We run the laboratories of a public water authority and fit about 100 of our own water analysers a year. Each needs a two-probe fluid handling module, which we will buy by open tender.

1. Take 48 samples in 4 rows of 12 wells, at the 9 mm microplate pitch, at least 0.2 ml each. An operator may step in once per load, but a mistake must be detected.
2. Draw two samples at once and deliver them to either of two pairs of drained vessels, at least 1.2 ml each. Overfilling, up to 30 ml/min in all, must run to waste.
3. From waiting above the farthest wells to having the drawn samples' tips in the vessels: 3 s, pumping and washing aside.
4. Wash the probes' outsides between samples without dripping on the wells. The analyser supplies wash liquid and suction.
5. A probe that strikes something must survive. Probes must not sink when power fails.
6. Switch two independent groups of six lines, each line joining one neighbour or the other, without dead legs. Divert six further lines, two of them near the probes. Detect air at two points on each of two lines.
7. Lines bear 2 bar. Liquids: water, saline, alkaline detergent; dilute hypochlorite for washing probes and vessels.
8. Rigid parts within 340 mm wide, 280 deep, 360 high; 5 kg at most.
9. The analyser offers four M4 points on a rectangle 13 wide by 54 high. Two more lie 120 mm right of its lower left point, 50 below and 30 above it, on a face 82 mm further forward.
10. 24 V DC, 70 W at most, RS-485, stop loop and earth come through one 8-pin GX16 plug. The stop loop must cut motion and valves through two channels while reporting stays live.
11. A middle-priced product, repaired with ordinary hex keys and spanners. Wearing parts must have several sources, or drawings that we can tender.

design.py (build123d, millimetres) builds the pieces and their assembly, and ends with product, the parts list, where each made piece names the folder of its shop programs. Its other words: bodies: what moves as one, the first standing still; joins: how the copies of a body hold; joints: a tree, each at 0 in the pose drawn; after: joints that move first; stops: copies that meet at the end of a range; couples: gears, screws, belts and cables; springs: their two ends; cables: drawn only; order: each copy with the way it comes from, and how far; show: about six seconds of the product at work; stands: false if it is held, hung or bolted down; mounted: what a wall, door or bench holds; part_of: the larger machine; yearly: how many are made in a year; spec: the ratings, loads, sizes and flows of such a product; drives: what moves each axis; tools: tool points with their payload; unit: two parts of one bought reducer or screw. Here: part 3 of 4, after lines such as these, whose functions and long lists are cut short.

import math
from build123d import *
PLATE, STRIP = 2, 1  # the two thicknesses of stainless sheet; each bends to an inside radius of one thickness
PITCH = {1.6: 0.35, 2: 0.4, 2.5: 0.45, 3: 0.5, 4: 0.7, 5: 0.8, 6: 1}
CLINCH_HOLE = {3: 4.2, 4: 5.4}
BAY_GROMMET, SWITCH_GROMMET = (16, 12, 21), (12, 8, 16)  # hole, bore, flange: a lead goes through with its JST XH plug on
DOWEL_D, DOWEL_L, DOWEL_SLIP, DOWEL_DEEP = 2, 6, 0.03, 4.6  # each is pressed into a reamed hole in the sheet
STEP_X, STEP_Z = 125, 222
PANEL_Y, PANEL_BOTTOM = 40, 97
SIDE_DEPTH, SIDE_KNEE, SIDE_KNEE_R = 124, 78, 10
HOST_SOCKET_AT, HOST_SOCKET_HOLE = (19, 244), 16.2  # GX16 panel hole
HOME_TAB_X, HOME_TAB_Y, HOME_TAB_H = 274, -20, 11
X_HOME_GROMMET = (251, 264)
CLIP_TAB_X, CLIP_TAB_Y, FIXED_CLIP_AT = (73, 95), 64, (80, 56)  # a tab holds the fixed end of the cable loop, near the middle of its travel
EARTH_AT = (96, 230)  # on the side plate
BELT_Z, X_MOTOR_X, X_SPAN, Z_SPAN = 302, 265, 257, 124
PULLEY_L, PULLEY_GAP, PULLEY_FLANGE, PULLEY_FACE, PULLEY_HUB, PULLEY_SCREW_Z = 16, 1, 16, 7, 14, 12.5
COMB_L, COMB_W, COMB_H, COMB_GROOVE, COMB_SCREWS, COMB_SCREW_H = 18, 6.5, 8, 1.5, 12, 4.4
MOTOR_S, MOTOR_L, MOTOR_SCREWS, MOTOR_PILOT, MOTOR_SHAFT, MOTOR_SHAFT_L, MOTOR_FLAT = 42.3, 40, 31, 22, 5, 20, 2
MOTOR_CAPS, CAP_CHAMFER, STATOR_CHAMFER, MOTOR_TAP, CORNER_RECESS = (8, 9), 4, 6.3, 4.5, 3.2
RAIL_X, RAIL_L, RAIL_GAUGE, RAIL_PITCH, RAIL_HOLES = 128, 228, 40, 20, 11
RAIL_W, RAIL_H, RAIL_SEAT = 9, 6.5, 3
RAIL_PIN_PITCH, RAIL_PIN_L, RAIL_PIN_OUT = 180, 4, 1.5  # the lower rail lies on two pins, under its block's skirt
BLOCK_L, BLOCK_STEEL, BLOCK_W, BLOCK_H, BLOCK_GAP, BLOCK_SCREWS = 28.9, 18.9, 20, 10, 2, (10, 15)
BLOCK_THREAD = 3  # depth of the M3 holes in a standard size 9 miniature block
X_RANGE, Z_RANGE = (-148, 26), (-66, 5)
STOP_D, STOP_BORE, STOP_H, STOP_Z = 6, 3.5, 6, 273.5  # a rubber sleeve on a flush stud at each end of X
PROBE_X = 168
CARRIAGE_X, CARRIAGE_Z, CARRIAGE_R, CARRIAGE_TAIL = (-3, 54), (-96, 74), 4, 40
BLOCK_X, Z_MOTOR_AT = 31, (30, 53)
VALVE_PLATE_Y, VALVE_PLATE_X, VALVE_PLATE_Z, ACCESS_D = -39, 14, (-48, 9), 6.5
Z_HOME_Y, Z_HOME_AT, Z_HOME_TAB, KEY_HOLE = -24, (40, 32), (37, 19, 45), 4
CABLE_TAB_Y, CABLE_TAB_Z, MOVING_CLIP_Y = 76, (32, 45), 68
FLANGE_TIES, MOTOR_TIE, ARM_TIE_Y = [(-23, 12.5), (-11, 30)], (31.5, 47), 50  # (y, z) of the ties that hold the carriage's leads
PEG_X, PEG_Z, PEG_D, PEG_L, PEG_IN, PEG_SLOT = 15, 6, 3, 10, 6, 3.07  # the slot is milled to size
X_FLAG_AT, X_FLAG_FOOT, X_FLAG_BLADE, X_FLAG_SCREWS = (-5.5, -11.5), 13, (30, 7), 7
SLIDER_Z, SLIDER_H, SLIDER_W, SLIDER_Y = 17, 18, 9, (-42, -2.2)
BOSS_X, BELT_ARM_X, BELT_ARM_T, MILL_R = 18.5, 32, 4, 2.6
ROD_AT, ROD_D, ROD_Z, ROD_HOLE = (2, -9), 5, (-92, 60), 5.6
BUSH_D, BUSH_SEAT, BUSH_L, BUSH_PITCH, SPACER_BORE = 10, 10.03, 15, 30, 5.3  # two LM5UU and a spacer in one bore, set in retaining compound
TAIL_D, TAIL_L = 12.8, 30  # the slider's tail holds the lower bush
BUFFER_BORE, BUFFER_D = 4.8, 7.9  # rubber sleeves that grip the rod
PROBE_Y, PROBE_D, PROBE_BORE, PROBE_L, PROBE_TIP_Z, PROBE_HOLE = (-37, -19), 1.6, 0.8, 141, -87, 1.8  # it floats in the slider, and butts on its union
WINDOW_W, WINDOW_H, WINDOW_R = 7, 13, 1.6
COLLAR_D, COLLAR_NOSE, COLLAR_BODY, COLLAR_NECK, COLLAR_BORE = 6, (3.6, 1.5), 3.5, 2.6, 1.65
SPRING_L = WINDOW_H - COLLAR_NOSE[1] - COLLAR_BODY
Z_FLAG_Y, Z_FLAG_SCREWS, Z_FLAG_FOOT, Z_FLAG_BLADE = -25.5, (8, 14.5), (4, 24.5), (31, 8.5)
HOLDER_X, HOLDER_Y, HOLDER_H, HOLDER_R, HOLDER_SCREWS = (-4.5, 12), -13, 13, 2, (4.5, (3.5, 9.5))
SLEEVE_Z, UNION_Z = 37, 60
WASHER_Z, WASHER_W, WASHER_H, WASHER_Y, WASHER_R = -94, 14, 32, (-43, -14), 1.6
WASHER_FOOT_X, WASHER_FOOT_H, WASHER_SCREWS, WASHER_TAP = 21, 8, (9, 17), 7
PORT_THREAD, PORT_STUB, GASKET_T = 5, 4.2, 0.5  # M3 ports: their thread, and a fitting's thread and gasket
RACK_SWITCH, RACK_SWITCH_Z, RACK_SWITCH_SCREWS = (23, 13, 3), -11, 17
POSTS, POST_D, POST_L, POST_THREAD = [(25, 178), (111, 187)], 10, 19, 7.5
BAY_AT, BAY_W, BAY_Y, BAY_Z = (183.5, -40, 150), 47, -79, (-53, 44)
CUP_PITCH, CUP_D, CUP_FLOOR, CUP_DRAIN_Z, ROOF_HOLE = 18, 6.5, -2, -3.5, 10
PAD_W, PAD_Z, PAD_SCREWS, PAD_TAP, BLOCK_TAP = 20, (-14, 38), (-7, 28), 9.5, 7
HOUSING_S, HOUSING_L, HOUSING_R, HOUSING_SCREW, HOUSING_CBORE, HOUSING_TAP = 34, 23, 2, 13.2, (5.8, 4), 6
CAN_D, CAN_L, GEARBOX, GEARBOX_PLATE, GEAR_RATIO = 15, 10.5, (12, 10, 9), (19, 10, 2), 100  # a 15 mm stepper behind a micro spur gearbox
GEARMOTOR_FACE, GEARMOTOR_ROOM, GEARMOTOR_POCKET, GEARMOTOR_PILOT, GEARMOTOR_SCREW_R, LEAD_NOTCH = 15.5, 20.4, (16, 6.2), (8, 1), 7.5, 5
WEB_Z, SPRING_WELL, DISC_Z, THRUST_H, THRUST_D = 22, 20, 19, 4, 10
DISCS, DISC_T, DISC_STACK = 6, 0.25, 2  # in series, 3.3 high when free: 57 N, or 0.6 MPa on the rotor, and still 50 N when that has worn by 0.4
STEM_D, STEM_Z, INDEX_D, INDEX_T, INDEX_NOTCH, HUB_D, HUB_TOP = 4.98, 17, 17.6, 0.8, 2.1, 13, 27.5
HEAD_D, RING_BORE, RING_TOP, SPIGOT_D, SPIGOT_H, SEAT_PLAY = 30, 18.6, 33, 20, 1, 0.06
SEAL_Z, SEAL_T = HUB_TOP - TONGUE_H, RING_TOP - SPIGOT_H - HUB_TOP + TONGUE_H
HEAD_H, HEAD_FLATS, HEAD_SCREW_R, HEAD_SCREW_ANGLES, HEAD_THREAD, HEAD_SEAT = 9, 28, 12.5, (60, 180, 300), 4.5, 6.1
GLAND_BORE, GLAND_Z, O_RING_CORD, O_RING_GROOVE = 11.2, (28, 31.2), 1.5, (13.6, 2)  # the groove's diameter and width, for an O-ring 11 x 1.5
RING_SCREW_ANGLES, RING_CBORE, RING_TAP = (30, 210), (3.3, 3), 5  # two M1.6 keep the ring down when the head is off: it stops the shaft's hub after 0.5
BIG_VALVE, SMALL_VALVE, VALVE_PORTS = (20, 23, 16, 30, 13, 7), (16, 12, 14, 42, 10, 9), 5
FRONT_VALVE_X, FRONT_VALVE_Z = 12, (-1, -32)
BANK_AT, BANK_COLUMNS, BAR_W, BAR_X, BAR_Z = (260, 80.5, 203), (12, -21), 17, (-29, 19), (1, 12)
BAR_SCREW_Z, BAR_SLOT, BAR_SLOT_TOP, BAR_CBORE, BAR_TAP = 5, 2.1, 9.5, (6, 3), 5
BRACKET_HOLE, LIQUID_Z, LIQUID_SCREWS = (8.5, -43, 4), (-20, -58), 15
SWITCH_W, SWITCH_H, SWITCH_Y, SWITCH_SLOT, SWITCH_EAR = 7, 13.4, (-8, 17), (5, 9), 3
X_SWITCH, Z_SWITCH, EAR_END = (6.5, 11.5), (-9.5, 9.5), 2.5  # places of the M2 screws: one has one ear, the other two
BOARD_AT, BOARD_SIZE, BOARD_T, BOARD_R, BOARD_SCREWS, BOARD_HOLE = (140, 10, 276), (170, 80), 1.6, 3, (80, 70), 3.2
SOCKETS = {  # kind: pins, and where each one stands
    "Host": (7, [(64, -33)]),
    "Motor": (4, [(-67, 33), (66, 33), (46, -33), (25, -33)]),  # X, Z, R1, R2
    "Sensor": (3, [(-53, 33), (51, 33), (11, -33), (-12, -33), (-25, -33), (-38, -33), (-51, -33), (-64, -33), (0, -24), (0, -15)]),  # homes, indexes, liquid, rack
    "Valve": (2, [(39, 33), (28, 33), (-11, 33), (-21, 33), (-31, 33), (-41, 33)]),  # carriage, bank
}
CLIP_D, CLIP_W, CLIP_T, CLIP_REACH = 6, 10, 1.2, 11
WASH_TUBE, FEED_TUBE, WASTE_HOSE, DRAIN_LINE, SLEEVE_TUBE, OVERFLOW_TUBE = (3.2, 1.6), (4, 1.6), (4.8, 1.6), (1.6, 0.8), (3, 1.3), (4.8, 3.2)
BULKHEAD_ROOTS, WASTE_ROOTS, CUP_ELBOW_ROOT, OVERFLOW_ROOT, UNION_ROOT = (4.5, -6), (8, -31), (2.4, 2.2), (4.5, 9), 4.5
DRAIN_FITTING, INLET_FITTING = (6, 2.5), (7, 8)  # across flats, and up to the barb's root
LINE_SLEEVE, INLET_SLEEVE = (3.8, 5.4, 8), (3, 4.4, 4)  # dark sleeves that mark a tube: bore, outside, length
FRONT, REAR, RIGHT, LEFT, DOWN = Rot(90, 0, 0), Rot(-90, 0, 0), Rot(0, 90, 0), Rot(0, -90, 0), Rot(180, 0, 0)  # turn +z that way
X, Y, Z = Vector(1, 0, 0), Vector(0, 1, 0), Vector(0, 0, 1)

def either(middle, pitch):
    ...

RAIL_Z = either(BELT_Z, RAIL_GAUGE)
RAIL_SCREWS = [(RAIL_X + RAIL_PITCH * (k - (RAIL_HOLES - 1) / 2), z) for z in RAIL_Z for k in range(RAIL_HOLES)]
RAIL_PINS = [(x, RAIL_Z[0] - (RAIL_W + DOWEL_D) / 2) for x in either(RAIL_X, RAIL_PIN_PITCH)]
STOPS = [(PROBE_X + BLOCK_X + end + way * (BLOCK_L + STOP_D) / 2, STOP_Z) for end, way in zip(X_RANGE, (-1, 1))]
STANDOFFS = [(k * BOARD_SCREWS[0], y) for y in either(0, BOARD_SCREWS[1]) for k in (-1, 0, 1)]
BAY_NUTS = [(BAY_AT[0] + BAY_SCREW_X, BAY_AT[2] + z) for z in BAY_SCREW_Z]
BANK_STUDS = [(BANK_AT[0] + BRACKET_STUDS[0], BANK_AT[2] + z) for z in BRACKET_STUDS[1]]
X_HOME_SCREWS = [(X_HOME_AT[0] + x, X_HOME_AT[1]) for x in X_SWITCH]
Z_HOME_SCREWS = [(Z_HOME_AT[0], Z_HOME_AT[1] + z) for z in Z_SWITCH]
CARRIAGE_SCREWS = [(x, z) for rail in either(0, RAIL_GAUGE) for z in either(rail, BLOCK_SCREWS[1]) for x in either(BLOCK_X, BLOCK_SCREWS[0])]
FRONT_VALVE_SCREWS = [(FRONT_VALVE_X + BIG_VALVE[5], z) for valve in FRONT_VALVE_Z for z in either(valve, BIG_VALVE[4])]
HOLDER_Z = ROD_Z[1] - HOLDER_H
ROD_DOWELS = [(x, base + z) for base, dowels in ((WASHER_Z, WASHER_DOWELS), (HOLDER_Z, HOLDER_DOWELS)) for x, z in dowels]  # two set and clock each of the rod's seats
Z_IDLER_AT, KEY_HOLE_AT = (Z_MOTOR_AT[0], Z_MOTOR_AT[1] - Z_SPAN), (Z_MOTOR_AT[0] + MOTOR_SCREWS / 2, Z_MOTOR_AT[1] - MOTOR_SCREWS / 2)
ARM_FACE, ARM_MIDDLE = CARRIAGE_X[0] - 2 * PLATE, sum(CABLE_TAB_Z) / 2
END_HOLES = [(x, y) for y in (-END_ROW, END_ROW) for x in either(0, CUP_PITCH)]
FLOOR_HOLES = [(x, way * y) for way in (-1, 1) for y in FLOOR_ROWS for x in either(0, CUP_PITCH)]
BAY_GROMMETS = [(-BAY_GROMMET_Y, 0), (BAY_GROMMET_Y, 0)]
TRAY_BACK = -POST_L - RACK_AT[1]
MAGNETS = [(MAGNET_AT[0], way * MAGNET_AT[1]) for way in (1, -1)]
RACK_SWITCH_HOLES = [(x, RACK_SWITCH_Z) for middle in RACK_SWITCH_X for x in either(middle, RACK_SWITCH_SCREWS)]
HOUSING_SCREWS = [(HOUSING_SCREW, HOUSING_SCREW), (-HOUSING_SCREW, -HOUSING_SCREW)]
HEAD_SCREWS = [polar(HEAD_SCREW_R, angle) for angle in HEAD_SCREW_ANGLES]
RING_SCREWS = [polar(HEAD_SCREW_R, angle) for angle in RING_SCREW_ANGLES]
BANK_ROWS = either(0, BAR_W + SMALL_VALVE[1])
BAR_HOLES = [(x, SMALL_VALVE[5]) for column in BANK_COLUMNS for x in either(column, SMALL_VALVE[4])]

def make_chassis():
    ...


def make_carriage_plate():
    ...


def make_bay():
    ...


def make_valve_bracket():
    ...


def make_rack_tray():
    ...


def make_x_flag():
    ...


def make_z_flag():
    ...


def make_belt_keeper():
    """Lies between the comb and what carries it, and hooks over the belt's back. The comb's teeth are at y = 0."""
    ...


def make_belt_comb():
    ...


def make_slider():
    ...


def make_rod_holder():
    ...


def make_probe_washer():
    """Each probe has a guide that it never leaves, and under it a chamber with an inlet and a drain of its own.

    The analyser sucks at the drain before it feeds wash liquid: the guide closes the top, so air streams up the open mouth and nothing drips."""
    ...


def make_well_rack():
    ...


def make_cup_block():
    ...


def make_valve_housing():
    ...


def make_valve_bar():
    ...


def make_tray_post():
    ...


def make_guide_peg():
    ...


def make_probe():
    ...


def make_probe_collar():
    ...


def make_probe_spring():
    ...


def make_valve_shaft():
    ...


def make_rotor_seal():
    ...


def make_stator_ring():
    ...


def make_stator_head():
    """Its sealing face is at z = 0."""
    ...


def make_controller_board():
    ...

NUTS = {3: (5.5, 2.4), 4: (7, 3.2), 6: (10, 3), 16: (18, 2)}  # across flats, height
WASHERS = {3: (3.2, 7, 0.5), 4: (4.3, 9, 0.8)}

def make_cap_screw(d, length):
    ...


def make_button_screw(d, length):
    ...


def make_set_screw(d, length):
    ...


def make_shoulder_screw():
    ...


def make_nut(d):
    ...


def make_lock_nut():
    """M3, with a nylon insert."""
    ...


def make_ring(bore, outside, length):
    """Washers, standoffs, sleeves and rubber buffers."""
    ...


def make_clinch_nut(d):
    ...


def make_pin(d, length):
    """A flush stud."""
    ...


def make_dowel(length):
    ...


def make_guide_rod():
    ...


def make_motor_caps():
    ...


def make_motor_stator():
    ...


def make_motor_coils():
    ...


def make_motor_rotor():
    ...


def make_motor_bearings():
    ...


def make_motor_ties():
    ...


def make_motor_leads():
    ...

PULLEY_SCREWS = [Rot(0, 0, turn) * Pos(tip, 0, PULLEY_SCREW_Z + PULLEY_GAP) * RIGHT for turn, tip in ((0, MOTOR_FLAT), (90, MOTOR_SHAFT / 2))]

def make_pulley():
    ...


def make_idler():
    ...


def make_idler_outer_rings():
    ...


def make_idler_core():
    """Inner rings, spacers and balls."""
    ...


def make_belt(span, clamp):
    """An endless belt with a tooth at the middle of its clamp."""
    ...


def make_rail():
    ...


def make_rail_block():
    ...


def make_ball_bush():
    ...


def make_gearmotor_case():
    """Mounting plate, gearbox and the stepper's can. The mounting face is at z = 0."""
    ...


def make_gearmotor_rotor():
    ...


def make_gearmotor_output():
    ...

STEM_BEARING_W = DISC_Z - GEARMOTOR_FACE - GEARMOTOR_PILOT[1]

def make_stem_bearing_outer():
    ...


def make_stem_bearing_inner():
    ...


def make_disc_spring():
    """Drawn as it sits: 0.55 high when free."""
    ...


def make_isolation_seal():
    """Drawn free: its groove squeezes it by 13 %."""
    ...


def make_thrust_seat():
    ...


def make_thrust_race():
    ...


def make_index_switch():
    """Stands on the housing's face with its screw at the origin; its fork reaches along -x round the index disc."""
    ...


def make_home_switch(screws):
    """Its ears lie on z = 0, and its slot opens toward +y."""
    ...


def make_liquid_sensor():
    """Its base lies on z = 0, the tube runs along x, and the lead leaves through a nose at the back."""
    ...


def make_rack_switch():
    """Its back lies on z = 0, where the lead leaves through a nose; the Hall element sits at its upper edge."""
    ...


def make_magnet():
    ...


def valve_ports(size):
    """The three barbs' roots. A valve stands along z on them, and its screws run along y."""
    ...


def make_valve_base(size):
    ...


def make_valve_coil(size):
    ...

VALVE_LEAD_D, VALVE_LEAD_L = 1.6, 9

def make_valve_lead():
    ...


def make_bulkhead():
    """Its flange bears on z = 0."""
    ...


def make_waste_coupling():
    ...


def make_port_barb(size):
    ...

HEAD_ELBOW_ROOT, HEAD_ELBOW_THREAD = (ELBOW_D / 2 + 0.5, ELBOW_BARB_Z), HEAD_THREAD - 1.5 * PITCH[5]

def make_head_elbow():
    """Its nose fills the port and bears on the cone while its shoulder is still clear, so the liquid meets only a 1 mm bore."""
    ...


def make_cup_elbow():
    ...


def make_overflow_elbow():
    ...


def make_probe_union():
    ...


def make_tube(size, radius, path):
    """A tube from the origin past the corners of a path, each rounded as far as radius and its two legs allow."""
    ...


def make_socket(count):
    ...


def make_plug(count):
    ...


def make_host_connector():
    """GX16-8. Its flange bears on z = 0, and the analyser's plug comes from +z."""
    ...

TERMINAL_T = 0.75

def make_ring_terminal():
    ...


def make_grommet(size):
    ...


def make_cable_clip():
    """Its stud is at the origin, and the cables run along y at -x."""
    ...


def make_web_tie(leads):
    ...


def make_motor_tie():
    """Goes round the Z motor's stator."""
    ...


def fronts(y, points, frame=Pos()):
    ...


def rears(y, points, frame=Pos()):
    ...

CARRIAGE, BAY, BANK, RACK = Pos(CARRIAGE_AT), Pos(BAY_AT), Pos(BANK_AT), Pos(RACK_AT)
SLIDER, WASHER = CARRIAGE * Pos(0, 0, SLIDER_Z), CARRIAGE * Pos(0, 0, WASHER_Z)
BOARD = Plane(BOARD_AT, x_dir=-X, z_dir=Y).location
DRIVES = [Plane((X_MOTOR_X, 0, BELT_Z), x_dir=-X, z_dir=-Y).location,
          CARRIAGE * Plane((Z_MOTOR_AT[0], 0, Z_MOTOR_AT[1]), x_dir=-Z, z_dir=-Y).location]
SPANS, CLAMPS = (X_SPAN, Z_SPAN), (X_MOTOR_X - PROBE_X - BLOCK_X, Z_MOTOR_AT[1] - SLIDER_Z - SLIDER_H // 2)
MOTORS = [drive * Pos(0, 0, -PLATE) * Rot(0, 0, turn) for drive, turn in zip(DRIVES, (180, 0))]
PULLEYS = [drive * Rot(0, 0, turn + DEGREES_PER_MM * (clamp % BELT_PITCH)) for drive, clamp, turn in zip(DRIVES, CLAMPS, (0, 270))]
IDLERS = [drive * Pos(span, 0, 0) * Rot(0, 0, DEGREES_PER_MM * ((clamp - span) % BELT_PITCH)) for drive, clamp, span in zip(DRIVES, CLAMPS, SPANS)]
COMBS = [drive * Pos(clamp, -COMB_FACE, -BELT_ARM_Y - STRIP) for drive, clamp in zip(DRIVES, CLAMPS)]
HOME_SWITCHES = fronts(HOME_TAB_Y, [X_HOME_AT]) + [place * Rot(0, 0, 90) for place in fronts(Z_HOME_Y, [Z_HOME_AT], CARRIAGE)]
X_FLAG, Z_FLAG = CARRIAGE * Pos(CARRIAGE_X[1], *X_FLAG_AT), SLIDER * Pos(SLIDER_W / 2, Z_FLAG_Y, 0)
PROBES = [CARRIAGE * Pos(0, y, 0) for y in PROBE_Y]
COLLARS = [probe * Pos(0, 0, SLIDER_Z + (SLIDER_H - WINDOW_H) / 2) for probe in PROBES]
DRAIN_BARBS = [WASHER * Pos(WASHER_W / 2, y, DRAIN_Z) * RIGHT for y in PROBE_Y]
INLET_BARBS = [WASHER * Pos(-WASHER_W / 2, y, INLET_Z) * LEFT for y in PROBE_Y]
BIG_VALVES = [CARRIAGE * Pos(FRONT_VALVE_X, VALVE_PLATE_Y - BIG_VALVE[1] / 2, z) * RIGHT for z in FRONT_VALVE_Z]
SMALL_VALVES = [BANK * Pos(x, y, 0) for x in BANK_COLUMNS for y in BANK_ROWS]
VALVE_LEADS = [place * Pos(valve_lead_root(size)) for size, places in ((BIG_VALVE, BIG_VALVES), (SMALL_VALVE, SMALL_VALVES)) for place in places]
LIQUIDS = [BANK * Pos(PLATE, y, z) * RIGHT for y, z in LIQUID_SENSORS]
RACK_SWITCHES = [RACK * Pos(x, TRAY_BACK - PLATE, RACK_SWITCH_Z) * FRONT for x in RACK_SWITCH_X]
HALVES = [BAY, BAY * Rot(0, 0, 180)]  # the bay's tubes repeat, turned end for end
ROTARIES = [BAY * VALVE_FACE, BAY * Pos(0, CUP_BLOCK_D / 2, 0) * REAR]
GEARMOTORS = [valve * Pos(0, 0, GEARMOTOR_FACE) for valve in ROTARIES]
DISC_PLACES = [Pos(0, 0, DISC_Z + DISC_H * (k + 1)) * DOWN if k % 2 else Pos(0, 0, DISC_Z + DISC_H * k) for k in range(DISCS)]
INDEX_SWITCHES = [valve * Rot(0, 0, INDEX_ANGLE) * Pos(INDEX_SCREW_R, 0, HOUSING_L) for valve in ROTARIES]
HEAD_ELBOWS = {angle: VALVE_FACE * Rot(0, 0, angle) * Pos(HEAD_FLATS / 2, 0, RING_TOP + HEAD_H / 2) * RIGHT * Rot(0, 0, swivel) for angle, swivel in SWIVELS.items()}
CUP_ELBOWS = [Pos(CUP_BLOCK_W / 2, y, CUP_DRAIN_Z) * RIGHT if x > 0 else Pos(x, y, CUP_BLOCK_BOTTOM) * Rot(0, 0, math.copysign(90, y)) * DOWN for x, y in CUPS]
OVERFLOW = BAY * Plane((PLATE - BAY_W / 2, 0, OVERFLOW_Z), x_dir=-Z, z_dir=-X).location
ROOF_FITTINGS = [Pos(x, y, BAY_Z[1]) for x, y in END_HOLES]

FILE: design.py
FLOOR_FITTINGS = [Pos(x, y, BAY_Z[0] + PLATE) for x, y in FLOOR_HOLES]
WASTE_FITTINGS = [Pos(x, y, BAY_Z[0]) for x, y in END_HOLES]
BAY_WALL_HOLES = [BAY * Pos(-BAY_W / 2, y, z) * LEFT for y, z in BAY_GROMMETS]

SOCKET_PLACES = {kind: [BOARD * Pos(x, y, BOARD_T) for x, y in places] for kind, (_, places) in SOCKETS.items()}
HOST, EARTH = rears(SIDE_DEPTH - PLATE, [HOST_SOCKET_AT])[0], Pos(0, *EARTH_AT) * RIGHT * Rot(0, 0, -90)
CLIPS = [CARRIAGE * Plane((ARM_FACE, MOVING_CLIP_Y, ARM_MIDDLE), x_dir=Z, z_dir=-X).location,
         Plane((*FIXED_CLIP_AT, STEP_Z + PLATE), x_dir=-X, z_dir=Z).location]


def station(place, out, way):
    """A place on the carriage where its leads run one way; out points from what they lie on."""
    return CARRIAGE * Plane(place, x_dir=out, z_dir=way).location


TIES = [*[station((CARRIAGE_X[1], y, z), X, Z) for y, z in FLANGE_TIES], station((Z_MOTOR_AT[0] + MOTOR_S / 2, *MOTOR_TIE), X, Y),
        station((ARM_FACE, ARM_TIE_Y, ARM_MIDDLE), -X, -Z)]


# Tubes. A root is the foot of a barb, with z along the barb

def off(root, reach):
    """A path's first two corners: it leaves a barb."""
    return [root.position, (root * Pos(0, 0, reach)).position]


def onto(root, reach):
    return off(root, reach)[::-1]


def upper(fitting, roots=BULKHEAD_ROOTS):
    return fitting * Pos(0, 0, roots[0])


def lower(fitting, roots=BULKHEAD_ROOTS):
    return fitting * Pos(0, 0, roots[1]) * DOWN


def head_port(angle):
    return HEAD_ELBOWS[angle] * Pos(HEAD_ELBOW_ROOT[0], 0, HEAD_ELBOW_ROOT[1]) * RIGHT


def cup_drain(k, reach, *corners):
    return [*off(CUP_ELBOWS[k] * Pos(CUP_ELBOW_ROOT[0], 0, CUP_ELBOW_ROOT[1]) * RIGHT, reach), *corners, *onto(upper(WASTE_FITTINGS[k], WASTE_ROOTS), 11)]


def waste_hose(k, drop, run, end):
    """Hangs from a coupling, runs along y and drops to the height of end."""
    root, corner = off(BAY * lower(WASTE_FITTINGS[k], WASTE_ROOTS), drop)
    return [root, corner, corner + Y * run, (corner.X, corner.Y + run, end)]


def floor_tube(k, reach, *corners):
    return [*off(BAY * lower(FLOOR_FITTINGS[k]), reach), *corners]


BIG_PORTS = [[valve * port for port in valve_ports(BIG_VALVE)] for valve in BIG_VALVES]  # front to rear
SMALL_PORTS = [[valve * port for port in valve_ports(SMALL_VALVE)] for valve in SMALL_VALVES]  # left to right
UNION_ROOTS = [probe * Pos(0, 0, UNION_Z + UNION_ROOT) for probe in PROBES]
DRAIN_ROOTS, INLET_ROOTS = ([barb * Pos(0, 0, size[1]) for barb in barbs] for barbs, size in ((DRAIN_BARBS, DRAIN_FITTING), (INLET_BARBS, INLET_FITTING)))
DRAIN_LEVEL = DRAIN_ROOTS[0].position.Z  # the washer's drains run level, 9 over the rack, to a carrier in the analyser that holds them up
NEXT_VALVE, NEXT_CUP = Pos(0, 0, FRONT_VALVE_Z[1] - FRONT_VALVE_Z[0]), Pos(CUP_PITCH, 0, 0)

TUBES = {  # name: size, largest bend radius, path, and the frame of each copy. Free ends go to the analyser's pumps, bottles and drain
    "Probe sleeve": (SLEEVE_TUBE, 0, off(Pos(0, 0, UNION_Z) * DOWN, UNION_Z - SLEEVE_Z), PROBES),
    "Front probe tube": (FEED_TUBE, 35, [*off(UNION_ROOTS[0], 48), (PROBE_X, -64, 440), (PROBE_X, -83, 444)], [Pos()]),
    "Rear probe tube": (FEED_TUBE, 35, [*off(UNION_ROOTS[1], 64), (PROBE_X, -24, 455), (PROBE_X, -5, 458)], [Pos()]),
    "Inner valve tube": (WASH_TUBE, 14, [*off(BIG_PORTS[0][0], 36), (188, -128, 301)], [Pos(), NEXT_VALVE]),
    "Middle valve tube": (WASH_TUBE, 24, [*off(BIG_PORTS[0][1], 52), (160, -122, 301)], [Pos(), NEXT_VALVE]),
    "Outer valve tube": (WASH_TUBE, 36, [*off(BIG_PORTS[0][2], 58), (118, -106, 301)], [Pos(), NEXT_VALVE]),
    "Washer inlet": (WASH_TUBE, 9, [*off(INLET_ROOTS[0], 32), (128, -66, 229), (164, -68, 228)], [Pos()]),
    "Rear washer inlet": (WASH_TUBE, 9, [*off(INLET_ROOTS[1], 14), (116, -31, 225), (109, -31, 233)], [Pos()]),
    "Front washer drain": (FEED_TUBE, 80, [*off(DRAIN_ROOTS[0], 34), (273, -77, DRAIN_LEVEL)], [Pos()]),
    "Rear washer drain": (FEED_TUBE, 150, [*off(DRAIN_ROOTS[1], 26), (299, -67, DRAIN_LEVEL)], [Pos()]),

    "Roof tube": (WASH_TUBE, 0, off(upper(ROOF_FITTINGS[0]), 26), [BAY, BAY * NEXT_CUP]),
    "Port 1 tube": (WASH_TUBE, 10, [*off(head_port(30), 9), *onto(lower(ROOF_FITTINGS[1]), 9.5)], HALVES),
    "Port 2 tube": (WASH_TUBE, 10, [*off(head_port(90), 14), (0, -75.5, -29), *onto(upper(FLOOR_FITTINGS[2]), 17)], HALVES),
    "Port 3 tube": (WASH_TUBE, 8, [*off(head_port(150), 10), (-3, -48, 26), (19.5, -44, 23), (19.5, -41, -23), *onto(upper(FLOOR_FITTINGS[1]), 16)], HALVES),
    "Port 4 tube": (WASH_TUBE, 14, [*off(head_port(210), 15), (-11, -77, 18), *onto(lower(ROOF_FITTINGS[0]), 12)], HALVES),
    "Port 5 tube": (WASH_TUBE, 10, [*off(head_port(270), 13), *onto(upper(FLOOR_FITTINGS[0]), 15)], HALVES),
    "Port 6 tube": (WASH_TUBE, 10, [*off(head_port(330), 10), *onto(upper(FLOOR_FITTINGS[3]), 14)], HALVES),
    "Cup 1 drain": (DRAIN_LINE, 8, cup_drain(0, 7, (-15, -26, -33), (-15, -52, -33)), [BAY]),
    "Cup 2 drain": (DRAIN_LINE, 10, cup_drain(1, 30, (15, -36, -37), (14, -53, -35)), [BAY]),
    "Cup 3 drain": (DRAIN_LINE, 8, cup_drain(2, 7, (-15, 26, -33), (-15, 52, -33)), [BAY]),
    "Cup 4 drain": (DRAIN_LINE, 10, cup_drain(3, 26, (15, 36, -35), (14, 53, -35)), [BAY]),
    "Overflow tube": (OVERFLOW_TUBE, 0, off(OVERFLOW * Pos(OVERFLOW_ROOT[0], 0, OVERFLOW_ROOT[1]) * RIGHT, 55), [Pos()]),
    "Front waste hose": (WASTE_HOSE, 11, waste_hose(0, 22, 50, 0), [Pos(), NEXT_CUP]),
    "Rear waste hose": (WASTE_HOSE, 11, waste_hose(2, 20, -59, 7), [Pos(), NEXT_CUP]),
    "Floor tube A": (FEED_TUBE, 30, floor_tube(2, 30, (215, -82, 50), (272, -62, 40)), [Pos()]),
    "Floor tube B": (FEED_TUBE, 30, floor_tube(3, 28, (230, -76, 54), (274, -53, 40)), [Pos()]),
    "Floor tube C": (FEED_TUBE, 30, floor_tube(0, 32, (222, -66, 48), (278, -45, 39)), [Pos()]),
    "Floor tube D": (FEED_TUBE, 30, floor_tube(1, 28, (232, -60, 54), (276, -36, 40)), [Pos()]),
    "Floor tube E": (FEED_TUBE, 30, floor_tube(4, 35, (220, -20, 43), (271, -31, 40)), [Pos()]),
    "Floor tube F": (FEED_TUBE, 30, floor_tube(5, 38, (228, -13, 43), (272, -22, 40)), [Pos()]),
    "Floor tube G": (FEED_TUBE, 30, floor_tube(6, 35, (222, -3, 43), (277, -14, 40)), [Pos()]),
    "Floor tube H": (FEED_TUBE, 30, floor_tube(7, 38, (230, 3, 43), (276, -4, 40)), [Pos()]),

    "Sensor tube": (WASH_TUBE, 0, off(SMALL_PORTS[0][1], 97), [Pos(), Pos(0, BANK_ROWS[1] - BANK_ROWS[0], 0)]),
    "Rearward tube A": (WASH_TUBE, 8, [*off(SMALL_PORTS[1][0], 14), (277, 104, 190), (276, 121, 200)], [Pos()]),
    "Rearward tube B": (WASH_TUBE, 8, [*off(SMALL_PORTS[0][0], 14.7), (283, 80.5, 190.5), (283, 128, 195)], [Pos()]),
    "Rearward tube C": (WASH_TUBE, 9, [*off(SMALL_PORTS[0][2], 15), (288, 76, 188), (288, 130, 188)], [Pos()]),
    "Low tube A": (FEED_TUBE, 36, [*off(SMALL_PORTS[2][0], 16), (172, 55, 140), (172, 55, 53), (219, 55, 48)], [Pos()]),
    "Low tube B": (FEED_TUBE, 26, [*off(SMALL_PORTS[2][1], 24), (185, 60, 132), (185, 60, 61), (224, 60, 57)], [Pos()]),
    "Low tube C": (FEED_TUBE, 26, [*off(SMALL_PORTS[2][2], 34), (187, 66, 120), (187, 66, 62), (233, 66, 58)], [Pos()]),
    "Low tube D": (FEED_TUBE, 20, [*off(SMALL_PORTS[3][0], 24), (196, 75, 130), (196, 75, 66), (221, 75, 62)], [Pos()]),
    "Low tube E": (FEED_TUBE, 24, [*off(SMALL_PORTS[3][1], 34), (196, 82, 120), (196, 82, 64), (228, 82, 59)], [Pos()]),
    "Riser A": (FEED_TUBE, 10, [*off(BAY * upper(ROOF_FITTINGS[3]), 21.5), (219, 54, 201), (205, 48, 250), (205, 42, 348), (205, 71, 345)], [Pos()]),
    "Riser B": (FEED_TUBE, 16, [*off(SMALL_PORTS[1][2], 14.6), (276, 78.2, 190.2), (258, 81, 193.4), (215, 81, 193), (195, 63, 250), (195, 63, 339), (195, 112, 335)], [Pos()]),
    "Riser C": (FEED_TUBE, 10, [*off(BAY * upper(ROOF_FITTINGS[2]), 21.5), (201, 54, 201), (195, 46, 260), (195, 44, 329), (195, 82, 326)], [Pos()]),
    "Riser D": (FEED_TUBE, 9, [*off(SMALL_PORTS[3][2], 16), (235, 113, 187), (200, 100, 200), (195, 73, 270), (195, 73, 322), (195, 111, 319)], [Pos()]),
}


def laid(name):
    size, radius, path, frames = TUBES[name]
    tube = make_tube(size, radius, path)
    return [frame * Pos(Vector(path[0])) * tube for frame in frames]


def along(name, leg, back):
    """A place on a straight leg of a tube, so far before the leg's end, with z pointing back along it."""
    start, end = map(Vector, TUBES[name][2][leg:leg + 2])
    return Plane(end, z_dir=start - end).offset(back).location


def at(places, piece, z=0):
    """A copy at each place, z along that place's own axis."""
    return [place * Pos(0, 0, z) * piece for place in places]


def holes(frames, points, z=0):
    return [frame * Pos(x, y, z) for frame in frames for x, y in points]


if __name__ == "__main__":
    assembly = Compound(children=[
        Pos() * make_chassis(),  # Chassis-1
        *at(rears(PLATE, RAIL_SCREWS), make_clinch_nut(3)),  # Rail nut
        *at(rears(PANEL_Y + PLATE, BAY_NUTS), make_clinch_nut(4)),  # Bay nut
        *at(rears(PANEL_Y, BANK_STUDS), make_pin(4, 10)),  # Bracket stud
        *at(holes([BOARD], STANDOFFS, -BOARD_AT[1]), make_ring(3, CLINCH_HOLE[3], BOARD_AT[1])),  # Standoff
        *at(rears(-RAIL_PIN_OUT, RAIL_PINS), make_dowel(RAIL_PIN_L)),  # Rail pin

        *at(fronts(0, [(RAIL_X, z) for z in RAIL_Z]), make_rail()),  # Rail
        *at(fronts(0, [(PROBE_X + BLOCK_X, z) for z in RAIL_Z]), make_rail_block()),  # Rail block
        *at(fronts(-RAIL_SEAT, RAIL_SCREWS), make_cap_screw(3, 8)),  # Rail screw
        *at(fronts(PLATE, STOPS), make_pin(4, PLATE + STOP_H)),  # Stop stud
        *at(fronts(0, STOPS), make_ring(STOP_BORE, STOP_D, STOP_H)),  # End stop

        *at(MOTORS, make_motor_caps()),  # Motor caps
        *at(MOTORS, make_motor_stator()),  # Motor stator
        *at(MOTORS, make_motor_coils()),  # Motor coils
        *at(MOTORS, make_motor_bearings()),  # Motor bearings
        *at(MOTORS, make_motor_ties()),  # Motor ties
        *at(MOTORS, make_motor_leads()),  # Motor leads
        *at(PULLEYS, make_motor_rotor(), -PLATE),  # Motor rotor
        *at(holes(DRIVES, [(x, y) for x in either(0, MOTOR_SCREWS) for y in either(0, MOTOR_SCREWS)]), make_button_screw(3, 6)),  # Motor screw
        *at(PULLEYS, make_pulley()),  # Pulley
        *at([pulley * place for pulley in PULLEYS for place in PULLEY_SCREWS], make_set_screw(3, 4), 4),  # Pulley screw
        *at(IDLERS, make_idler()),  # Idler
        *at(IDLERS, make_idler_outer_rings()),  # Idler outer rings
        *at(IDLERS, make_idler_core()),  # Idler inner rings
        *at(IDLERS, make_shoulder_screw()),  # Idler screw
        IDLERS[0] * DOWN * Pos(0, 0, PLATE) * make_lock_nut(),  # Idler nut-1
        *at(rears(PLATE, [Z_IDLER_AT], CARRIAGE), make_clinch_nut(3)),  # Z idler nut
        DRIVES[0] * make_belt(X_SPAN, CLAMPS[0]),  # X belt-1
        DRIVES[1] * make_belt(Z_SPAN, CLAMPS[1]),  # Z belt-1
        *at(COMBS, make_belt_comb()),  # Belt comb
        *at(COMBS, make_belt_keeper()),  # Belt keeper
        *at(holes(COMBS, [(0, COMB_SCREW_H)]), make_cap_screw(2, 6), STRIP),  # Keeper screw
        *at(holes(COMBS[:1], [(x, COMB_SCREW_H) for x in either(0, COMB_SCREWS)]), make_button_screw(3, 8), STRIP + PLATE),  # X comb screw
        *at(holes(COMBS[1:], [(x, COMB_SCREW_H) for x in either(0, COMB_SCREWS)]), make_button_screw(3, 10), STRIP + BELT_ARM_T),  # Z comb screw
        HOME_SWITCHES[0] * make_home_switch(X_SWITCH),  # X home switch-1
        HOME_SWITCHES[1] * make_home_switch(Z_SWITCH),  # Z home switch-1
        *at(fronts(HOME_TAB_Y - SWITCH_EAR, X_HOME_SCREWS) + fronts(Z_HOME_Y - SWITCH_EAR, Z_HOME_SCREWS, CARRIAGE), make_cap_screw(2, 5)),  # Switch screw

        CARRIAGE * make_carriage_plate(),  # Carriage plate-1
        *at(fronts(0, CARRIAGE_SCREWS, CARRIAGE), make_button_screw(3, 4)),  # Carriage screw
        X_FLAG * make_x_flag(),  # X flag-1
        *at([X_FLAG * Pos(STRIP, 0, z) * RIGHT for z in either(0, X_FLAG_SCREWS)], make_cap_screw(2, 3)),  # X flag screw
        *at(fronts(PLATE, ROD_DOWELS, CARRIAGE), make_dowel(DOWEL_L)),  # Seat dowel
        WASHER * make_probe_washer(),  # Probe washer-1
        *at(rears(PLATE, [(x, WASHER_FOOT_H / 2) for x in WASHER_SCREWS], WASHER), make_button_screw(3, 8)),  # Washer screw
        *at(DRAIN_BARBS, make_port_barb(DRAIN_FITTING)),  # Washer barb
        *at(INLET_BARBS, make_port_barb(INLET_FITTING)),  # Inlet barb
        CARRIAGE * Pos(0, 0, HOLDER_Z) * make_rod_holder(),  # Rod holder-1
        *at(rears(PLATE, [(HOLDER_SCREWS[0], HOLDER_Z + z) for z in HOLDER_SCREWS[1]], CARRIAGE), make_cap_screw(2.5, 6)),  # Holder screw
        CARRIAGE * Pos(*ROD_AT, ROD_Z[0]) * make_guide_rod(),  # Guide rod-1
        *at([CARRIAGE * Pos(*ROD_AT, HOLDER_Z + HOLDER_H / 2) * LEFT], make_set_screw(3, 3), ROD_D / 2 + 3),  # Rod screw
        WASHER * Pos(*ROD_AT, WASHER_FOOT_H) * make_ring(BUFFER_BORE, BUFFER_D, SLIDER_Z - TAIL_L + Z_RANGE[0] - WASHER_Z - WASHER_FOOT_H),  # Lower buffer-1
        SLIDER * Pos(*ROD_AT, SLIDER_H + Z_RANGE[1]) * make_ring(BUFFER_BORE, BUFFER_D, HOLDER_Z - SLIDER_Z - SLIDER_H - Z_RANGE[1]),  # Upper buffer-1
        *at(BIG_VALVES, make_valve_base(BIG_VALVE)),  # Wash valve base
        *at(BIG_VALVES, make_valve_coil(BIG_VALVE)),  # Wash valve coil
        *at(holes(VALVE_LEADS[:2], [(0, -VALVE_LEAD_D / 2)]), make_valve_lead()),  # Wash valve red lead
        *at(holes(VALVE_LEADS[:2], [(0, VALVE_LEAD_D / 2)]), make_valve_lead()),  # Wash valve black lead
        *at(fronts(VALVE_PLATE_Y + PLATE - 20, FRONT_VALVE_SCREWS, CARRIAGE), make_cap_screw(2, 20)),  # Wash valve screw

        SLIDER * make_slider(),  # Slider-1
        *at([SLIDER * Pos(*ROD_AT, SLIDER_H - down) for down in (0, BUSH_PITCH)], make_ball_bush(), -BUSH_L),  # Ball bush
        SLIDER * Pos(*ROD_AT, SLIDER_H - BUSH_PITCH) * make_ring(SPACER_BORE, BUSH_D, BUSH_PITCH - BUSH_L),  # Bush spacer-1
        SLIDER * Pos(PEG_X, SLIDER_Y[1] - PEG_IN, PEG_Z) * REAR * make_guide_peg(),  # Guide peg-1
        Z_FLAG * make_z_flag(),  # Z flag-1
        *at([Z_FLAG * Pos(STRIP, 0, z) * RIGHT for z in Z_FLAG_SCREWS], make_cap_screw(2, 5)),  # Z flag screw
        *at(PROBES, make_probe(), PROBE_TIP_Z),  # Probe
        *at(COLLARS, make_probe_collar()),  # Probe collar
        *at([collar * Pos(PROBE_D / 2, 0, COLLAR_NOSE[1] + COLLAR_BODY / 2) * RIGHT for collar in COLLARS], make_set_screw(2, 2), 2),  # Collar screw
        *at(COLLARS, make_probe_spring(), WINDOW_H - SPRING_L),  # Probe spring
        *at(PROBES, make_probe_union(), UNION_Z),  # Probe union

        RACK * make_rack_tray(),  # Rack tray-1
        RACK * make_well_rack(),  # Well rack-1
        *at([RACK * Pos(*place) for place in MAGNETS], make_magnet()),  # Rack magnet
        *at(RACK_SWITCHES, make_rack_switch()),  # Rack switch
        *at(fronts(TRAY_BACK - PLATE, RACK_SWITCH_HOLES, RACK), make_cap_screw(2, 5), RACK_SWITCH[2]),  # Rack switch screw
        *at(fronts(0, POSTS), make_tray_post()),  # Tray post
        *at(rears(PLATE, POSTS) + fronts(-POST_L - PLATE, POSTS), make_button_screw(4, 8)),  # Post screw

        BAY * make_bay(),  # Bay-1
        *at(fronts(PANEL_Y - PLATE, BAY_NUTS), make_cap_screw(4, 8)),  # Bay screw
        BAY * make_cup_block(),  # Cup block-1
        *at([BAY * Pos(-BAY_W / 2, 0, z) * LEFT for z in PAD_SCREWS], make_cap_screw(4, 10)),  # Cup block screw
        *at([BAY * place for place in CUP_ELBOWS], make_cup_elbow()),  # Cup elbow
        OVERFLOW * make_overflow_elbow(),  # Overflow elbow-1
        *at([BAY * place for place in ROOF_FITTINGS + FLOOR_FITTINGS], make_bulkhead()),  # Bulkhead
        *at([BAY * place * DOWN for place in ROOF_FITTINGS + FLOOR_FITTINGS], make_nut(6), PLATE),  # Bulkhead nut
        *at([BAY * place for place in WASTE_FITTINGS], make_waste_coupling()),  # Waste coupling
        *at([BAY * place for place in WASTE_FITTINGS], make_nut(6), PLATE),  # Coupling nut

        *at(ROTARIES, make_valve_housing()),  # Valve housing
        *at(holes(ROTARIES, HOUSING_SCREWS), make_cap_screw(3, 25), HOUSING_L - HOUSING_CBORE[1]),  # Housing screw
        *at(GEARMOTORS, make_gearmotor_case()),  # Gearmotor case
        *at(GEARMOTORS, make_gearmotor_rotor()),  # Gearmotor rotor
        *at(GEARMOTORS, make_gearmotor_output()),  # Gearmotor output
        *at(holes(ROTARIES, [(0, y) for y in either(0, 2 * GEARMOTOR_SCREW_R)]), make_cap_screw(2, 6), DISC_Z),  # Gearmotor screw
        *at(ROTARIES, make_stem_bearing_outer(), DISC_Z - STEM_BEARING_W),  # Stem bearing outer ring
        *at(ROTARIES, make_stem_bearing_inner(), DISC_Z - STEM_BEARING_W),  # Stem bearing inner ring
        *at([valve * place for valve in ROTARIES for place in DISC_PLACES], make_disc_spring()),  # Disc spring
        *at(ROTARIES, make_thrust_seat(), DISC_Z + DISC_STACK),  # Thrust bearing seat
        *at(ROTARIES, make_thrust_race(), DISC_Z + DISC_STACK),  # Thrust bearing race
        *at(ROTARIES, make_valve_shaft(), STEM_Z),  # Valve shaft
        *at(ROTARIES, make_rotor_seal(), SEAL_Z),  # Rotor seal
        *at(ROTARIES, make_stator_ring(), WEB_Z),  # Stator ring
        *at(holes(ROTARIES, RING_SCREWS), make_cap_screw(1.6, 12), RING_TOP - RING_CBORE[1]),  # Ring screw
        *at(ROTARIES, make_isolation_seal(), sum(GLAND_Z) / 2),  # Isolation seal
        *at(ROTARIES, make_stator_head(), RING_TOP - SPIGOT_H),  # Stator head
        *at(holes(ROTARIES, HEAD_SCREWS), make_cap_screw(2.5, 25), RING_TOP + HEAD_H),  # Head screw
        *at(INDEX_SWITCHES, make_index_switch()),  # Index switch
        *at(INDEX_SWITCHES, make_cap_screw(2, 5), 1.5),  # Index screw
        *at([half * place for half in HALVES for place in HEAD_ELBOWS.values()], make_head_elbow()),  # Head elbow

        BANK * make_valve_bracket(),  # Valve bracket-1
        *at(rears(PANEL_Y + 2 * PLATE, BANK_STUDS), make_ring(*WASHERS[4])),  # Bracket washer
        *at(rears(PANEL_Y + 2 * PLATE, BANK_STUDS), make_nut(4), WASHERS[4][2]),  # Bracket nut
        BANK * make_valve_bar(),  # Valve bar-1
        BANK * Pos(BAR_X[1] - BAR_CBORE[1], 0, BAR_SCREW_Z) * RIGHT * make_cap_screw(3, 20),  # Bar screw-1
        *at(SMALL_VALVES, make_valve_base(SMALL_VALVE)),  # Bank valve base
        *at(SMALL_VALVES, make_valve_coil(SMALL_VALVE)),  # Bank valve coil
        *at(holes(VALVE_LEADS[2:], [(0, -VALVE_LEAD_D / 2)]), make_valve_lead()),  # Bank valve red lead
        *at(holes(VALVE_LEADS[2:], [(0, VALVE_LEAD_D / 2)]), make_valve_lead()),  # Bank valve black lead
        *at(fronts(-BAR_W / 2, BAR_HOLES, BANK) + rears(BAR_W / 2, BAR_HOLES, BANK), make_cap_screw(2, 16), SMALL_VALVE[1]),  # Bank valve screw
        *at(LIQUIDS, make_liquid_sensor()),  # Liquid sensor
        *at(holes(LIQUIDS, [(0, y) for y in either(0, LIQUID_SCREWS)]), make_cap_screw(2, 8), 6),  # Liquid sensor screw

        BOARD * make_controller_board(),  # Controller board-1
        *at(holes([BOARD], STANDOFFS), make_cap_screw(3, 6), BOARD_T),  # Board screw
        *at(SOCKET_PLACES["Host"], make_socket(SOCKETS["Host"][0])),  # Host socket
        *at(SOCKET_PLACES["Host"], make_plug(SOCKETS["Host"][0])),  # Host plug
        *at(SOCKET_PLACES["Motor"], make_socket(SOCKETS["Motor"][0])),  # Motor socket
        *at(SOCKET_PLACES["Motor"], make_plug(SOCKETS["Motor"][0])),  # Motor plug
        *at(SOCKET_PLACES["Sensor"], make_socket(SOCKETS["Sensor"][0])),  # Sensor socket
        *at(SOCKET_PLACES["Sensor"], make_plug(SOCKETS["Sensor"][0])),  # Sensor plug
        *at(SOCKET_PLACES["Valve"], make_socket(SOCKETS["Valve"][0])),  # Valve socket
        *at(SOCKET_PLACES["Valve"], make_plug(SOCKETS["Valve"][0])),  # Valve plug
        HOST * make_host_connector(),  # Host connector-1
        HOST * Pos(0, 0, PLATE) * make_nut(16),  # Connector nut-1
        EARTH * make_pin(3, 10),  # Earth stud-1
        *at([EARTH, EARTH * Pos(0, 0, WASHERS[3][2] + TERMINAL_T)], make_ring(*WASHERS[3]), PLATE),  # Earth washer
        EARTH * Pos(0, 0, PLATE + WASHERS[3][2]) * make_ring_terminal(),  # Earth terminal-1
        EARTH * Pos(0, 0, PLATE + 2 * WASHERS[3][2] + TERMINAL_T) * make_nut(3),  # Earth nut-1
        *at(BAY_WALL_HOLES, make_grommet(BAY_GROMMET)),  # Grommet
        *at(fronts(0, [X_HOME_GROMMET]), make_grommet(SWITCH_GROMMET)),  # Switch grommet
        *at(CLIPS, make_cable_clip()),  # Cable clip
        *at(CLIPS, make_pin(3, 10), -PLATE),  # Clip stud
        *at(CLIPS, make_ring(*WASHERS[3]), 2 * CLIP_T),  # Clip washer
        *at(CLIPS, make_lock_nut(), 2 * CLIP_T + WASHERS[3][2]),  # Clip nut
        TIES[0] * make_web_tie(2),  # Valve lead tie-1
        *at(TIES[1::2], make_web_tie(3)),  # Lead tie
        TIES[2] * make_motor_tie(),  # Motor lead tie-1

        *laid("Probe sleeve"),  # Probe sleeve
        *laid("Front probe tube"),  # Front probe tube
        *laid("Rear probe tube"),  # Rear probe tube
        *laid("Inner valve tube"),  # Inner valve tube
        *laid("Middle valve tube"),  # Middle valve tube
        *laid("Outer valve tube"),  # Outer valve tube
        *laid("Washer inlet"),  # Washer inlet
        *laid("Rear washer inlet"),  # Rear washer inlet
        *laid("Front washer drain"),  # Front washer drain
        *laid("Rear washer drain"),  # Rear washer drain
        *laid("Roof tube"),  # Roof tube
        *laid("Port 1 tube"),  # Port 1 tube
        *laid("Port 2 tube"),  # Port 2 tube
        *laid("Port 3 tube"),  # Port 3 tube
        *laid("Port 4 tube"),  # Port 4 tube
        *laid("Port 5 tube"),  # Port 5 tube
        *laid("Port 6 tube"),  # Port 6 tube
        *laid("Cup 1 drain"),  # Cup 1 drain
        *laid("Cup 2 drain"),  # Cup 2 drain
        *laid("Cup 3 drain"),  # Cup 3 drain
        *laid("Cup 4 drain"),  # Cup 4 drain
        *laid("Overflow tube"),  # Overflow tube
        *laid("Front waste hose"),  # Front waste hose
        *laid("Rear waste hose"),  # Rear waste hose
        *laid("Floor tube A"),  # Floor tube A
        *laid("Floor tube B"),  # Floor tube B
        *laid("Floor tube C"),  # Floor tube C
        *laid("Floor tube D"),  # Floor tube D
        *laid("Floor tube E"),  # Floor tube E
        *laid("Floor tube F"),  # Floor tube F
        *laid("Floor tube G"),  # Floor tube G
        *laid("Floor tube H"),  # Floor tube H
        *laid("Sensor tube"),  # Sensor tube
        *laid("Rearward tube A"),  # Rearward tube A
        *laid("Rearward tube B"),  # Rearward tube B
        *laid("Rearward tube C"),  # Rearward tube C
        *laid("Low tube A"),  # Low tube A
        *laid("Low tube B"),  # Low tube B
        *laid("Low tube C"),  # Low tube C
        *laid("Low tube D"),  # Low tube D
        *laid("Low tube E"),  # Low tube E
        *laid("Riser A"),  # Riser A
        *laid("Riser B"),  # Riser B
        *laid("Riser C"),  # Riser C
        *laid("Riser D"),  # Riser D
        along("Rear washer inlet", 1, 5.5) * make_ring(*INLET_SLEEVE),  # Inlet sleeve-1
        *at([*[along(f"Low tube {letter}", 2, 21) for letter in "BC"], along("Riser B", 5, 24), along("Riser D", 4, 10)], make_ring(*LINE_SLEEVE)),  # Line sleeve
    ])


# The product

def copies(name, *numbers):
    return [f"{name}-{k}" for k in numbers]


def every(name, count, first=1):
    return copies(name, *range(first, first + count))


def nth(k, *names):
    return [f"{name}-{k}" for name in names]


def tubes(*names):
    return [copy for name in names for copy in every(name, len(TUBES[name][3]))]


def xyz(point):
    return [round(value, 3) for value in (point.position if isinstance(point, Location) else Vector(point))]


def made(name, material, finish, **more):
    return {name: {"folder": name.lower().replace(" ", "_"), "material": material, "finish": finish, **more}}


def bought(unit, material, finish, grams, **more):
    return {"bought": unit, "material": material, "finish": finish, "grams": grams, **more}


def standard(size, finish="stainless steel"):
    return {"bought": size, "material": "stainless steel 304", "finish": finish}


def clinched(size):
    """A hardened type, made for stainless sheet up to 90 HRB: an SP nut, an FH4 stud or an SO4 standoff."""
    return {"bought": size, "material": "stainless steel A286, age hardened" if size.startswith("CLINCH") else "stainless steel 420, hardened", "finish": "stainless steel"}


def thread(male, d, start, end, pitch=None):
    return {"male": male, "d": d, "pitch": pitch or PITCH[d], "from": xyz(start), "to": xyz(end)}


def tapped(d, depth, points, z=0):
    return [thread(False, d, (x, y, z), (x, y, z - depth)) for x, y in points]


def put(names, way=None, travel=20):
    step = {"put": [names] if isinstance(names, str) else names}
    return {**step, "from": xyz(way), "travel": travel} if way is not None else step


def in_place(names, how):
    return [{"put": [name], "in_place": how} for name in names]


STEPPER = "NEMA stepper motor 17, 42 x 40, D shaft 5, 1.7 A, 0.42 N m"
IDLER = "timing idler GT2, 20 teeth, on two 684 ball bearings, bore 4"
GUIDE = "profile rail and carriage miniature 9, standard, 228 long, 1.86 kN"
GEARMOTOR = "stepper 15 mm, 18 deg, 0.5 A, with spur gearbox 12 x 10 x 9, 1:100, 0.14 N m"
THRUST, STEM_BEARING = "thrust ball bearing F5-10M, 5 x 10 x 4", "ball bearing MR85, 5 x 8 x 2.5"
WASH_VALVE, BANK_VALVE = "rocker solenoid valve 3/2, 20 mm, 24 V 3 W, PEEK and FFKM", "rocker solenoid valve 3/2, 16 mm, 24 V 2.5 W, PEEK and FFKM"
TUBE_STOCK = {  # the clear tubes are polyether polyurethane of 85 Shore A, which bears 7 bar on a bare barb and bends to twice its diameter
    **{size: ("TPU", "clear") for size in (WASH_TUBE, FEED_TUBE, SLEEVE_TUBE, OVERFLOW_TUBE)}, WASTE_HOSE: ("TPE", "#7d6a52 plastic"), DRAIN_LINE: ("rubber FKM", "black rubber")}
STEEL, RACE_STEEL, BLACK, CREAM, GREY = "stainless steel 304", "stainless steel 440C", "black plastic", "#e3e1d5 plastic", "#c4c6c9 paint"
MOTOR_PARTS = ("Motor caps", "Motor stator", "Motor coils", "Motor bearings", "Motor ties", "Motor leads")
IDLER_PARTS = ("Idler", "Idler outer rings", "Idler inner rings")
WASH_VALVE_PARTS = ("Wash valve base", "Wash valve coil", "Wash valve red lead", "Wash valve black lead")
BANK_VALVE_PARTS = ("Bank valve base", "Bank valve coil", "Bank valve red lead", "Bank valve black lead")
CLAMP_PARTS = ("Belt comb", "Belt keeper", "Keeper screw")
CLIP_PARTS = ("Cable clip", "Clip washer", "Clip nut")
VALVE_TUBES = ("Inner valve tube", "Middle valve tube", "Outer valve tube")
WASHER_INLETS, WASHER_DRAINS = ("Washer inlet", "Rear washer inlet"), ("Front washer drain", "Rear washer drain")
PORT_TUBES, CUP_DRAINS = [f"Port {k} tube" for k in range(1, 7)], [f"Cup {k} drain" for k in range(1, 5)]
PROBE_TUBES = ("Front probe tube", "Rear probe tube")

PIECES = {  # a bought unit is drawn as several pieces of one "bought" name
    **made("Chassis", STEEL, "brushed stainless steel"),
    **made("Carriage plate", STEEL, "brushed stainless steel"),
    **made("Bay", STEEL, "brushed stainless steel"),
    **made("Valve bracket", STEEL, "brushed stainless steel"),
    **made("Rack tray", STEEL, "brushed stainless steel"),
    **made("X flag", STEEL, "brushed stainless steel"),
    **made("Z flag", STEEL, "brushed stainless steel"),
    **made("Belt keeper", STEEL, "brushed stainless steel"),
    **made("Belt comb", "aluminium 6061-T6", "aluminium"),
    **made("Slider", "aluminium 6061-T6", "aluminium"),
    **made("Rod holder", "aluminium 6061-T6", "aluminium"),
    **made("Cup block", "PVC", "#b9b9bc plastic"),  # rigid PVC bears saline, alkali and hypochlorite
    **made("Valve housing", "aluminium 6061-T6", "#262628 anodised"),
    **made("Valve bar", "aluminium 6061-T6", "#262628 anodised"),
    **made("Tray post", "aluminium 6061-T6", "aluminium"),
    **made("Probe washer", "PVC", "#c8c8c8 plastic"),
    **made("Well rack", "acetal (POM)", "white plastic"),
    **made("Guide peg", "phosphor bronze", "bronze"),
    **made("Probe", "stainless steel 316", "stainless steel"),
    **made("Probe collar", "stainless steel 303", "stainless steel"),
    **made("Probe spring", STEEL, "stainless steel"),
    **made("Valve shaft", "stainless steel 303", "stainless steel"),
    **made("Stator ring", "stainless steel 303", "stainless steel"),
    **made("Stator head", "stainless steel 316", "stainless steel"),
    **made("Rotor seal", "PTFE", "white plastic"),
    **made("Controller board", "FR4", "green plastic"),

    "Motor caps": bought(STEPPER, "die-cast aluminium", GREY, 50, threads=tapped(3, MOTOR_TAP, [(x, y) for x in either(0, MOTOR_SCREWS) for y in either(0, MOTOR_SCREWS)])),
    "Motor stator": bought(STEPPER, "laminated steel", GREY, 120),
    "Motor coils": bought(STEPPER, "copper", "copper", 32),
    "Motor bearings": bought(STEPPER, "bearing steel", "ground steel", 10),
    "Motor ties": bought(STEPPER, "steel", "blackened steel", 7),
    "Motor leads": bought(STEPPER, "copper wire in pvc", "grey plastic", 0.1),
    "Motor rotor": bought(STEPPER, "steel", "ground steel", 60),
    "Pulley": bought("timing pulley 2GT, 20 teeth, 6 mm belt, bore 5, hub 14", "aluminium 6061", "aluminium", 5,
                     threads=[thread(False, 3, Rot(0, 0, turn) * Pos(MOTOR_SHAFT / 2, 0, PULLEY_SCREW_Z + PULLEY_GAP),
                                     Rot(0, 0, turn) * Pos(PULLEY_HUB / 2, 0, PULLEY_SCREW_Z + PULLEY_GAP)) for turn in (0, 90)]),
    "Idler": bought(IDLER, "aluminium 6061", "aluminium", 2.5),
    "Idler outer rings": bought(IDLER, RACE_STEEL, "ground steel", 1.3),
    "Idler inner rings": bought(IDLER, RACE_STEEL, "ground steel", 1.6),
    "Idler screw": bought("shoulder screw 4 x 16, M3", STEEL, "stainless steel", 2.8, threads=[thread(True, 3, (0, 0, -1), (0, 0, -7))]),
    "X belt": bought("timing belt round-tooth 2 mm, 6 wide, endless, 554 long", "rubber", "black rubber", 4, flexible=True),
    "Z belt": bought("timing belt round-tooth 2 mm, 6 wide, endless, 288 long", "rubber", "black rubber", 2.1, flexible=True),
    "Rail": bought(GUIDE, "bearing steel", "ground steel", 87),
    "Rail block": bought(GUIDE, "bearing steel", "ground steel", 16,
                         threads=tapped(3, BLOCK_THREAD, [(x, y) for x in either(0, BLOCK_SCREWS[0]) for y in either(0, BLOCK_SCREWS[1])], BLOCK_H)),
    "End stop": bought("rubber sleeve 6 x 3.5, cut to 6", "rubber EPDM", "grey rubber", 0.14),
    "Guide rod": bought("hardened and ground shaft 5 h6 x 152, 58 HRC", RACE_STEEL, "ground steel", 23),
    "Ball bush": bought("linear ball bush 5 x 10 x 15, standard, 167 N", RACE_STEEL, "ground steel", 4),
    "Bush spacer": bought("round spacer M5 x 15, bore 5.3, outside 10, nylon", "PA66", "white plastic", 1),
    "Lower buffer": bought("rubber sleeve 7.9 x 4.8, black, cut to 7", "rubber EPDM", "#404040 rubber", 0.3),
    "Upper buffer": bought("rubber sleeve 7.9 x 4.8, cut to 7", "rubber EPDM", "grey rubber", 0.3),
    "X home switch": bought("slotted optical switch, one ear, 5 mm slot, 5 V 12 mA, with lead", "PBT", BLACK, 3),
    "Z home switch": bought("slotted optical switch, T shape, 5 mm slot, 5 V 12 mA, with lead", "PBT", BLACK, 3),
    "Index switch": bought("miniature slotted optical switch, 2 mm slot, 5 V 10 mA, with lead", "PBT", BLACK, 0.5),
    "Liquid sensor": bought("optical liquid sensor for 3.2 mm tube, 5 V 15 mA, with lead", "PC", BLACK, 4),
    "Rack switch": bought("Hall switch in a flat flanged case, omnipolar, 1.5 mT, 5 V 5 mA, with lead", "PBT", BLACK, 2),
    "Rack magnet": {"bought": "MAGNET 3x3", "finish": "nickel"},
    "Gearmotor case": bought(GEARMOTOR, "steel", "steel", 14, threads=tapped(2, GEARBOX_PLATE[2], [(0, y) for y in either(0, 2 * GEARMOTOR_SCREW_R)])),
    "Gearmotor rotor": bought(GEARMOTOR, "steel", "steel", 1.7),
    "Gearmotor output": bought(GEARMOTOR, "steel", "steel", 2.3),

    "Disc spring": bought("disc spring DIN 2093 C, 10 x 5.2 x 0.25, 0.55 high when free, 58 N", "stainless spring steel 301", "stainless steel", 0.11, flexible=True),
    "Isolation seal": {"bought": "ORING 11x1.5", "material": "rubber FKM", "finish": "black rubber"},
    "Stem bearing outer ring": bought(STEM_BEARING, RACE_STEEL, "ground steel", 0.2),
    "Stem bearing inner ring": bought(STEM_BEARING, RACE_STEEL, "ground steel", 0.15),
    "Thrust bearing seat": bought(THRUST, RACE_STEEL, "ground steel", 0.6),
    "Thrust bearing race": bought(THRUST, RACE_STEEL, "ground steel", 0.7),
    **{part: bought(unit, material, finish, grams)
       for unit, parts, weights in ((WASH_VALVE, WASH_VALVE_PARTS, (9, 45, 0.1, 0.1)), (BANK_VALVE, BANK_VALVE_PARTS, (4, 30, 0.1, 0.1)))
       for part, material, finish, grams in zip(parts, ("PEEK", "PBT", "copper wire in pvc", "copper wire in pvc"), (BLACK, CREAM, "red plastic", BLACK), weights)},
    "Bulkhead": bought("bulkhead union M6, barbs for 1.6 mm bore", "PP", "clear", 0.5, threads=[thread(True, 6, (0, 0, 0), (0, 0, BULKHEAD_ROOTS[1]))]),
    "Bulkhead nut": bought("thin nut M6, PP", "PP", "clear", 0.2, threads=tapped(6, -NUTS[6][1], [(0, 0)])),
    "Waste coupling": bought("panel coupling M6, barbs for 0.8 and 1.6 mm bore", "PP", "white plastic", 2.5, threads=[thread(True, 6, (0, 0, 0), (0, 0, WASTE_ROOTS[0] - 1))]),
    "Coupling nut": bought("thin nut M6, PP, white", "PP", "white plastic", 0.2, threads=tapped(6, -NUTS[6][1], [(0, 0)])),
    **{name: bought(unit, "stainless steel 316", "#606060 steel", grams, threads=[thread(True, 3, (0, 0, 0), (0, 0, -PORT_STUB))]) for name, unit, grams in (
        ("Washer barb", "barb fitting M3 with gasket, for 1.6 mm bore", 0.8), ("Inlet barb", "barb fitting M3 with gasket, long body, for 1.6 mm bore", 2.8),
        ("Cup elbow", "swivel elbow M3 with gasket, barb for 0.8 mm bore", 0.6))},
    "Head elbow": bought("swivel elbow M5, bottom sealing with a PTFE tip, barb for 1.6 mm bore", "stainless steel 316", "stainless steel", 3.3,
                         threads=[thread(True, 5, (0, 0, 0), (0, 0, -HEAD_ELBOW_THREAD))]),
    "Overflow elbow": bought("swivel elbow M5 with gasket, barb for 3.2 mm bore", "PVDF", "#b4b4b4 plastic", 1.2, threads=[thread(True, 5, (0, 0, 0), (0, 0, -PORT_STUB))]),
    "Inlet sleeve": bought("rubber sleeve 4.4 x 3, cut to 4", "rubber EPDM", "#404040 rubber", 0.04),
    "Line sleeve": bought("rubber sleeve 5.4 x 3.8, cut to 8", "rubber EPDM", "black rubber", 0.1),
    "Probe union": bought("barbed reducing union for 1.6 and 1.3 mm bore", "PVDF", "#b4b4b4 plastic", 0.2),
    **{name: {"bought": f"{TUBE_STOCK[size][0]} tube {size[0]} x {size[1]}, cut to length ({name.lower()})", "material": TUBE_STOCK[size][0],
              "finish": TUBE_STOCK[size][1], "tube": size[0], "flexible": True} for name, (size, *_) in TUBES.items()},

    **{f"{kind} socket": bought(f"JST XH header, {pins} pins, 3 A", "PA66", "white plastic", 0.1 * pins) for kind, (pins, _) in SOCKETS.items()},
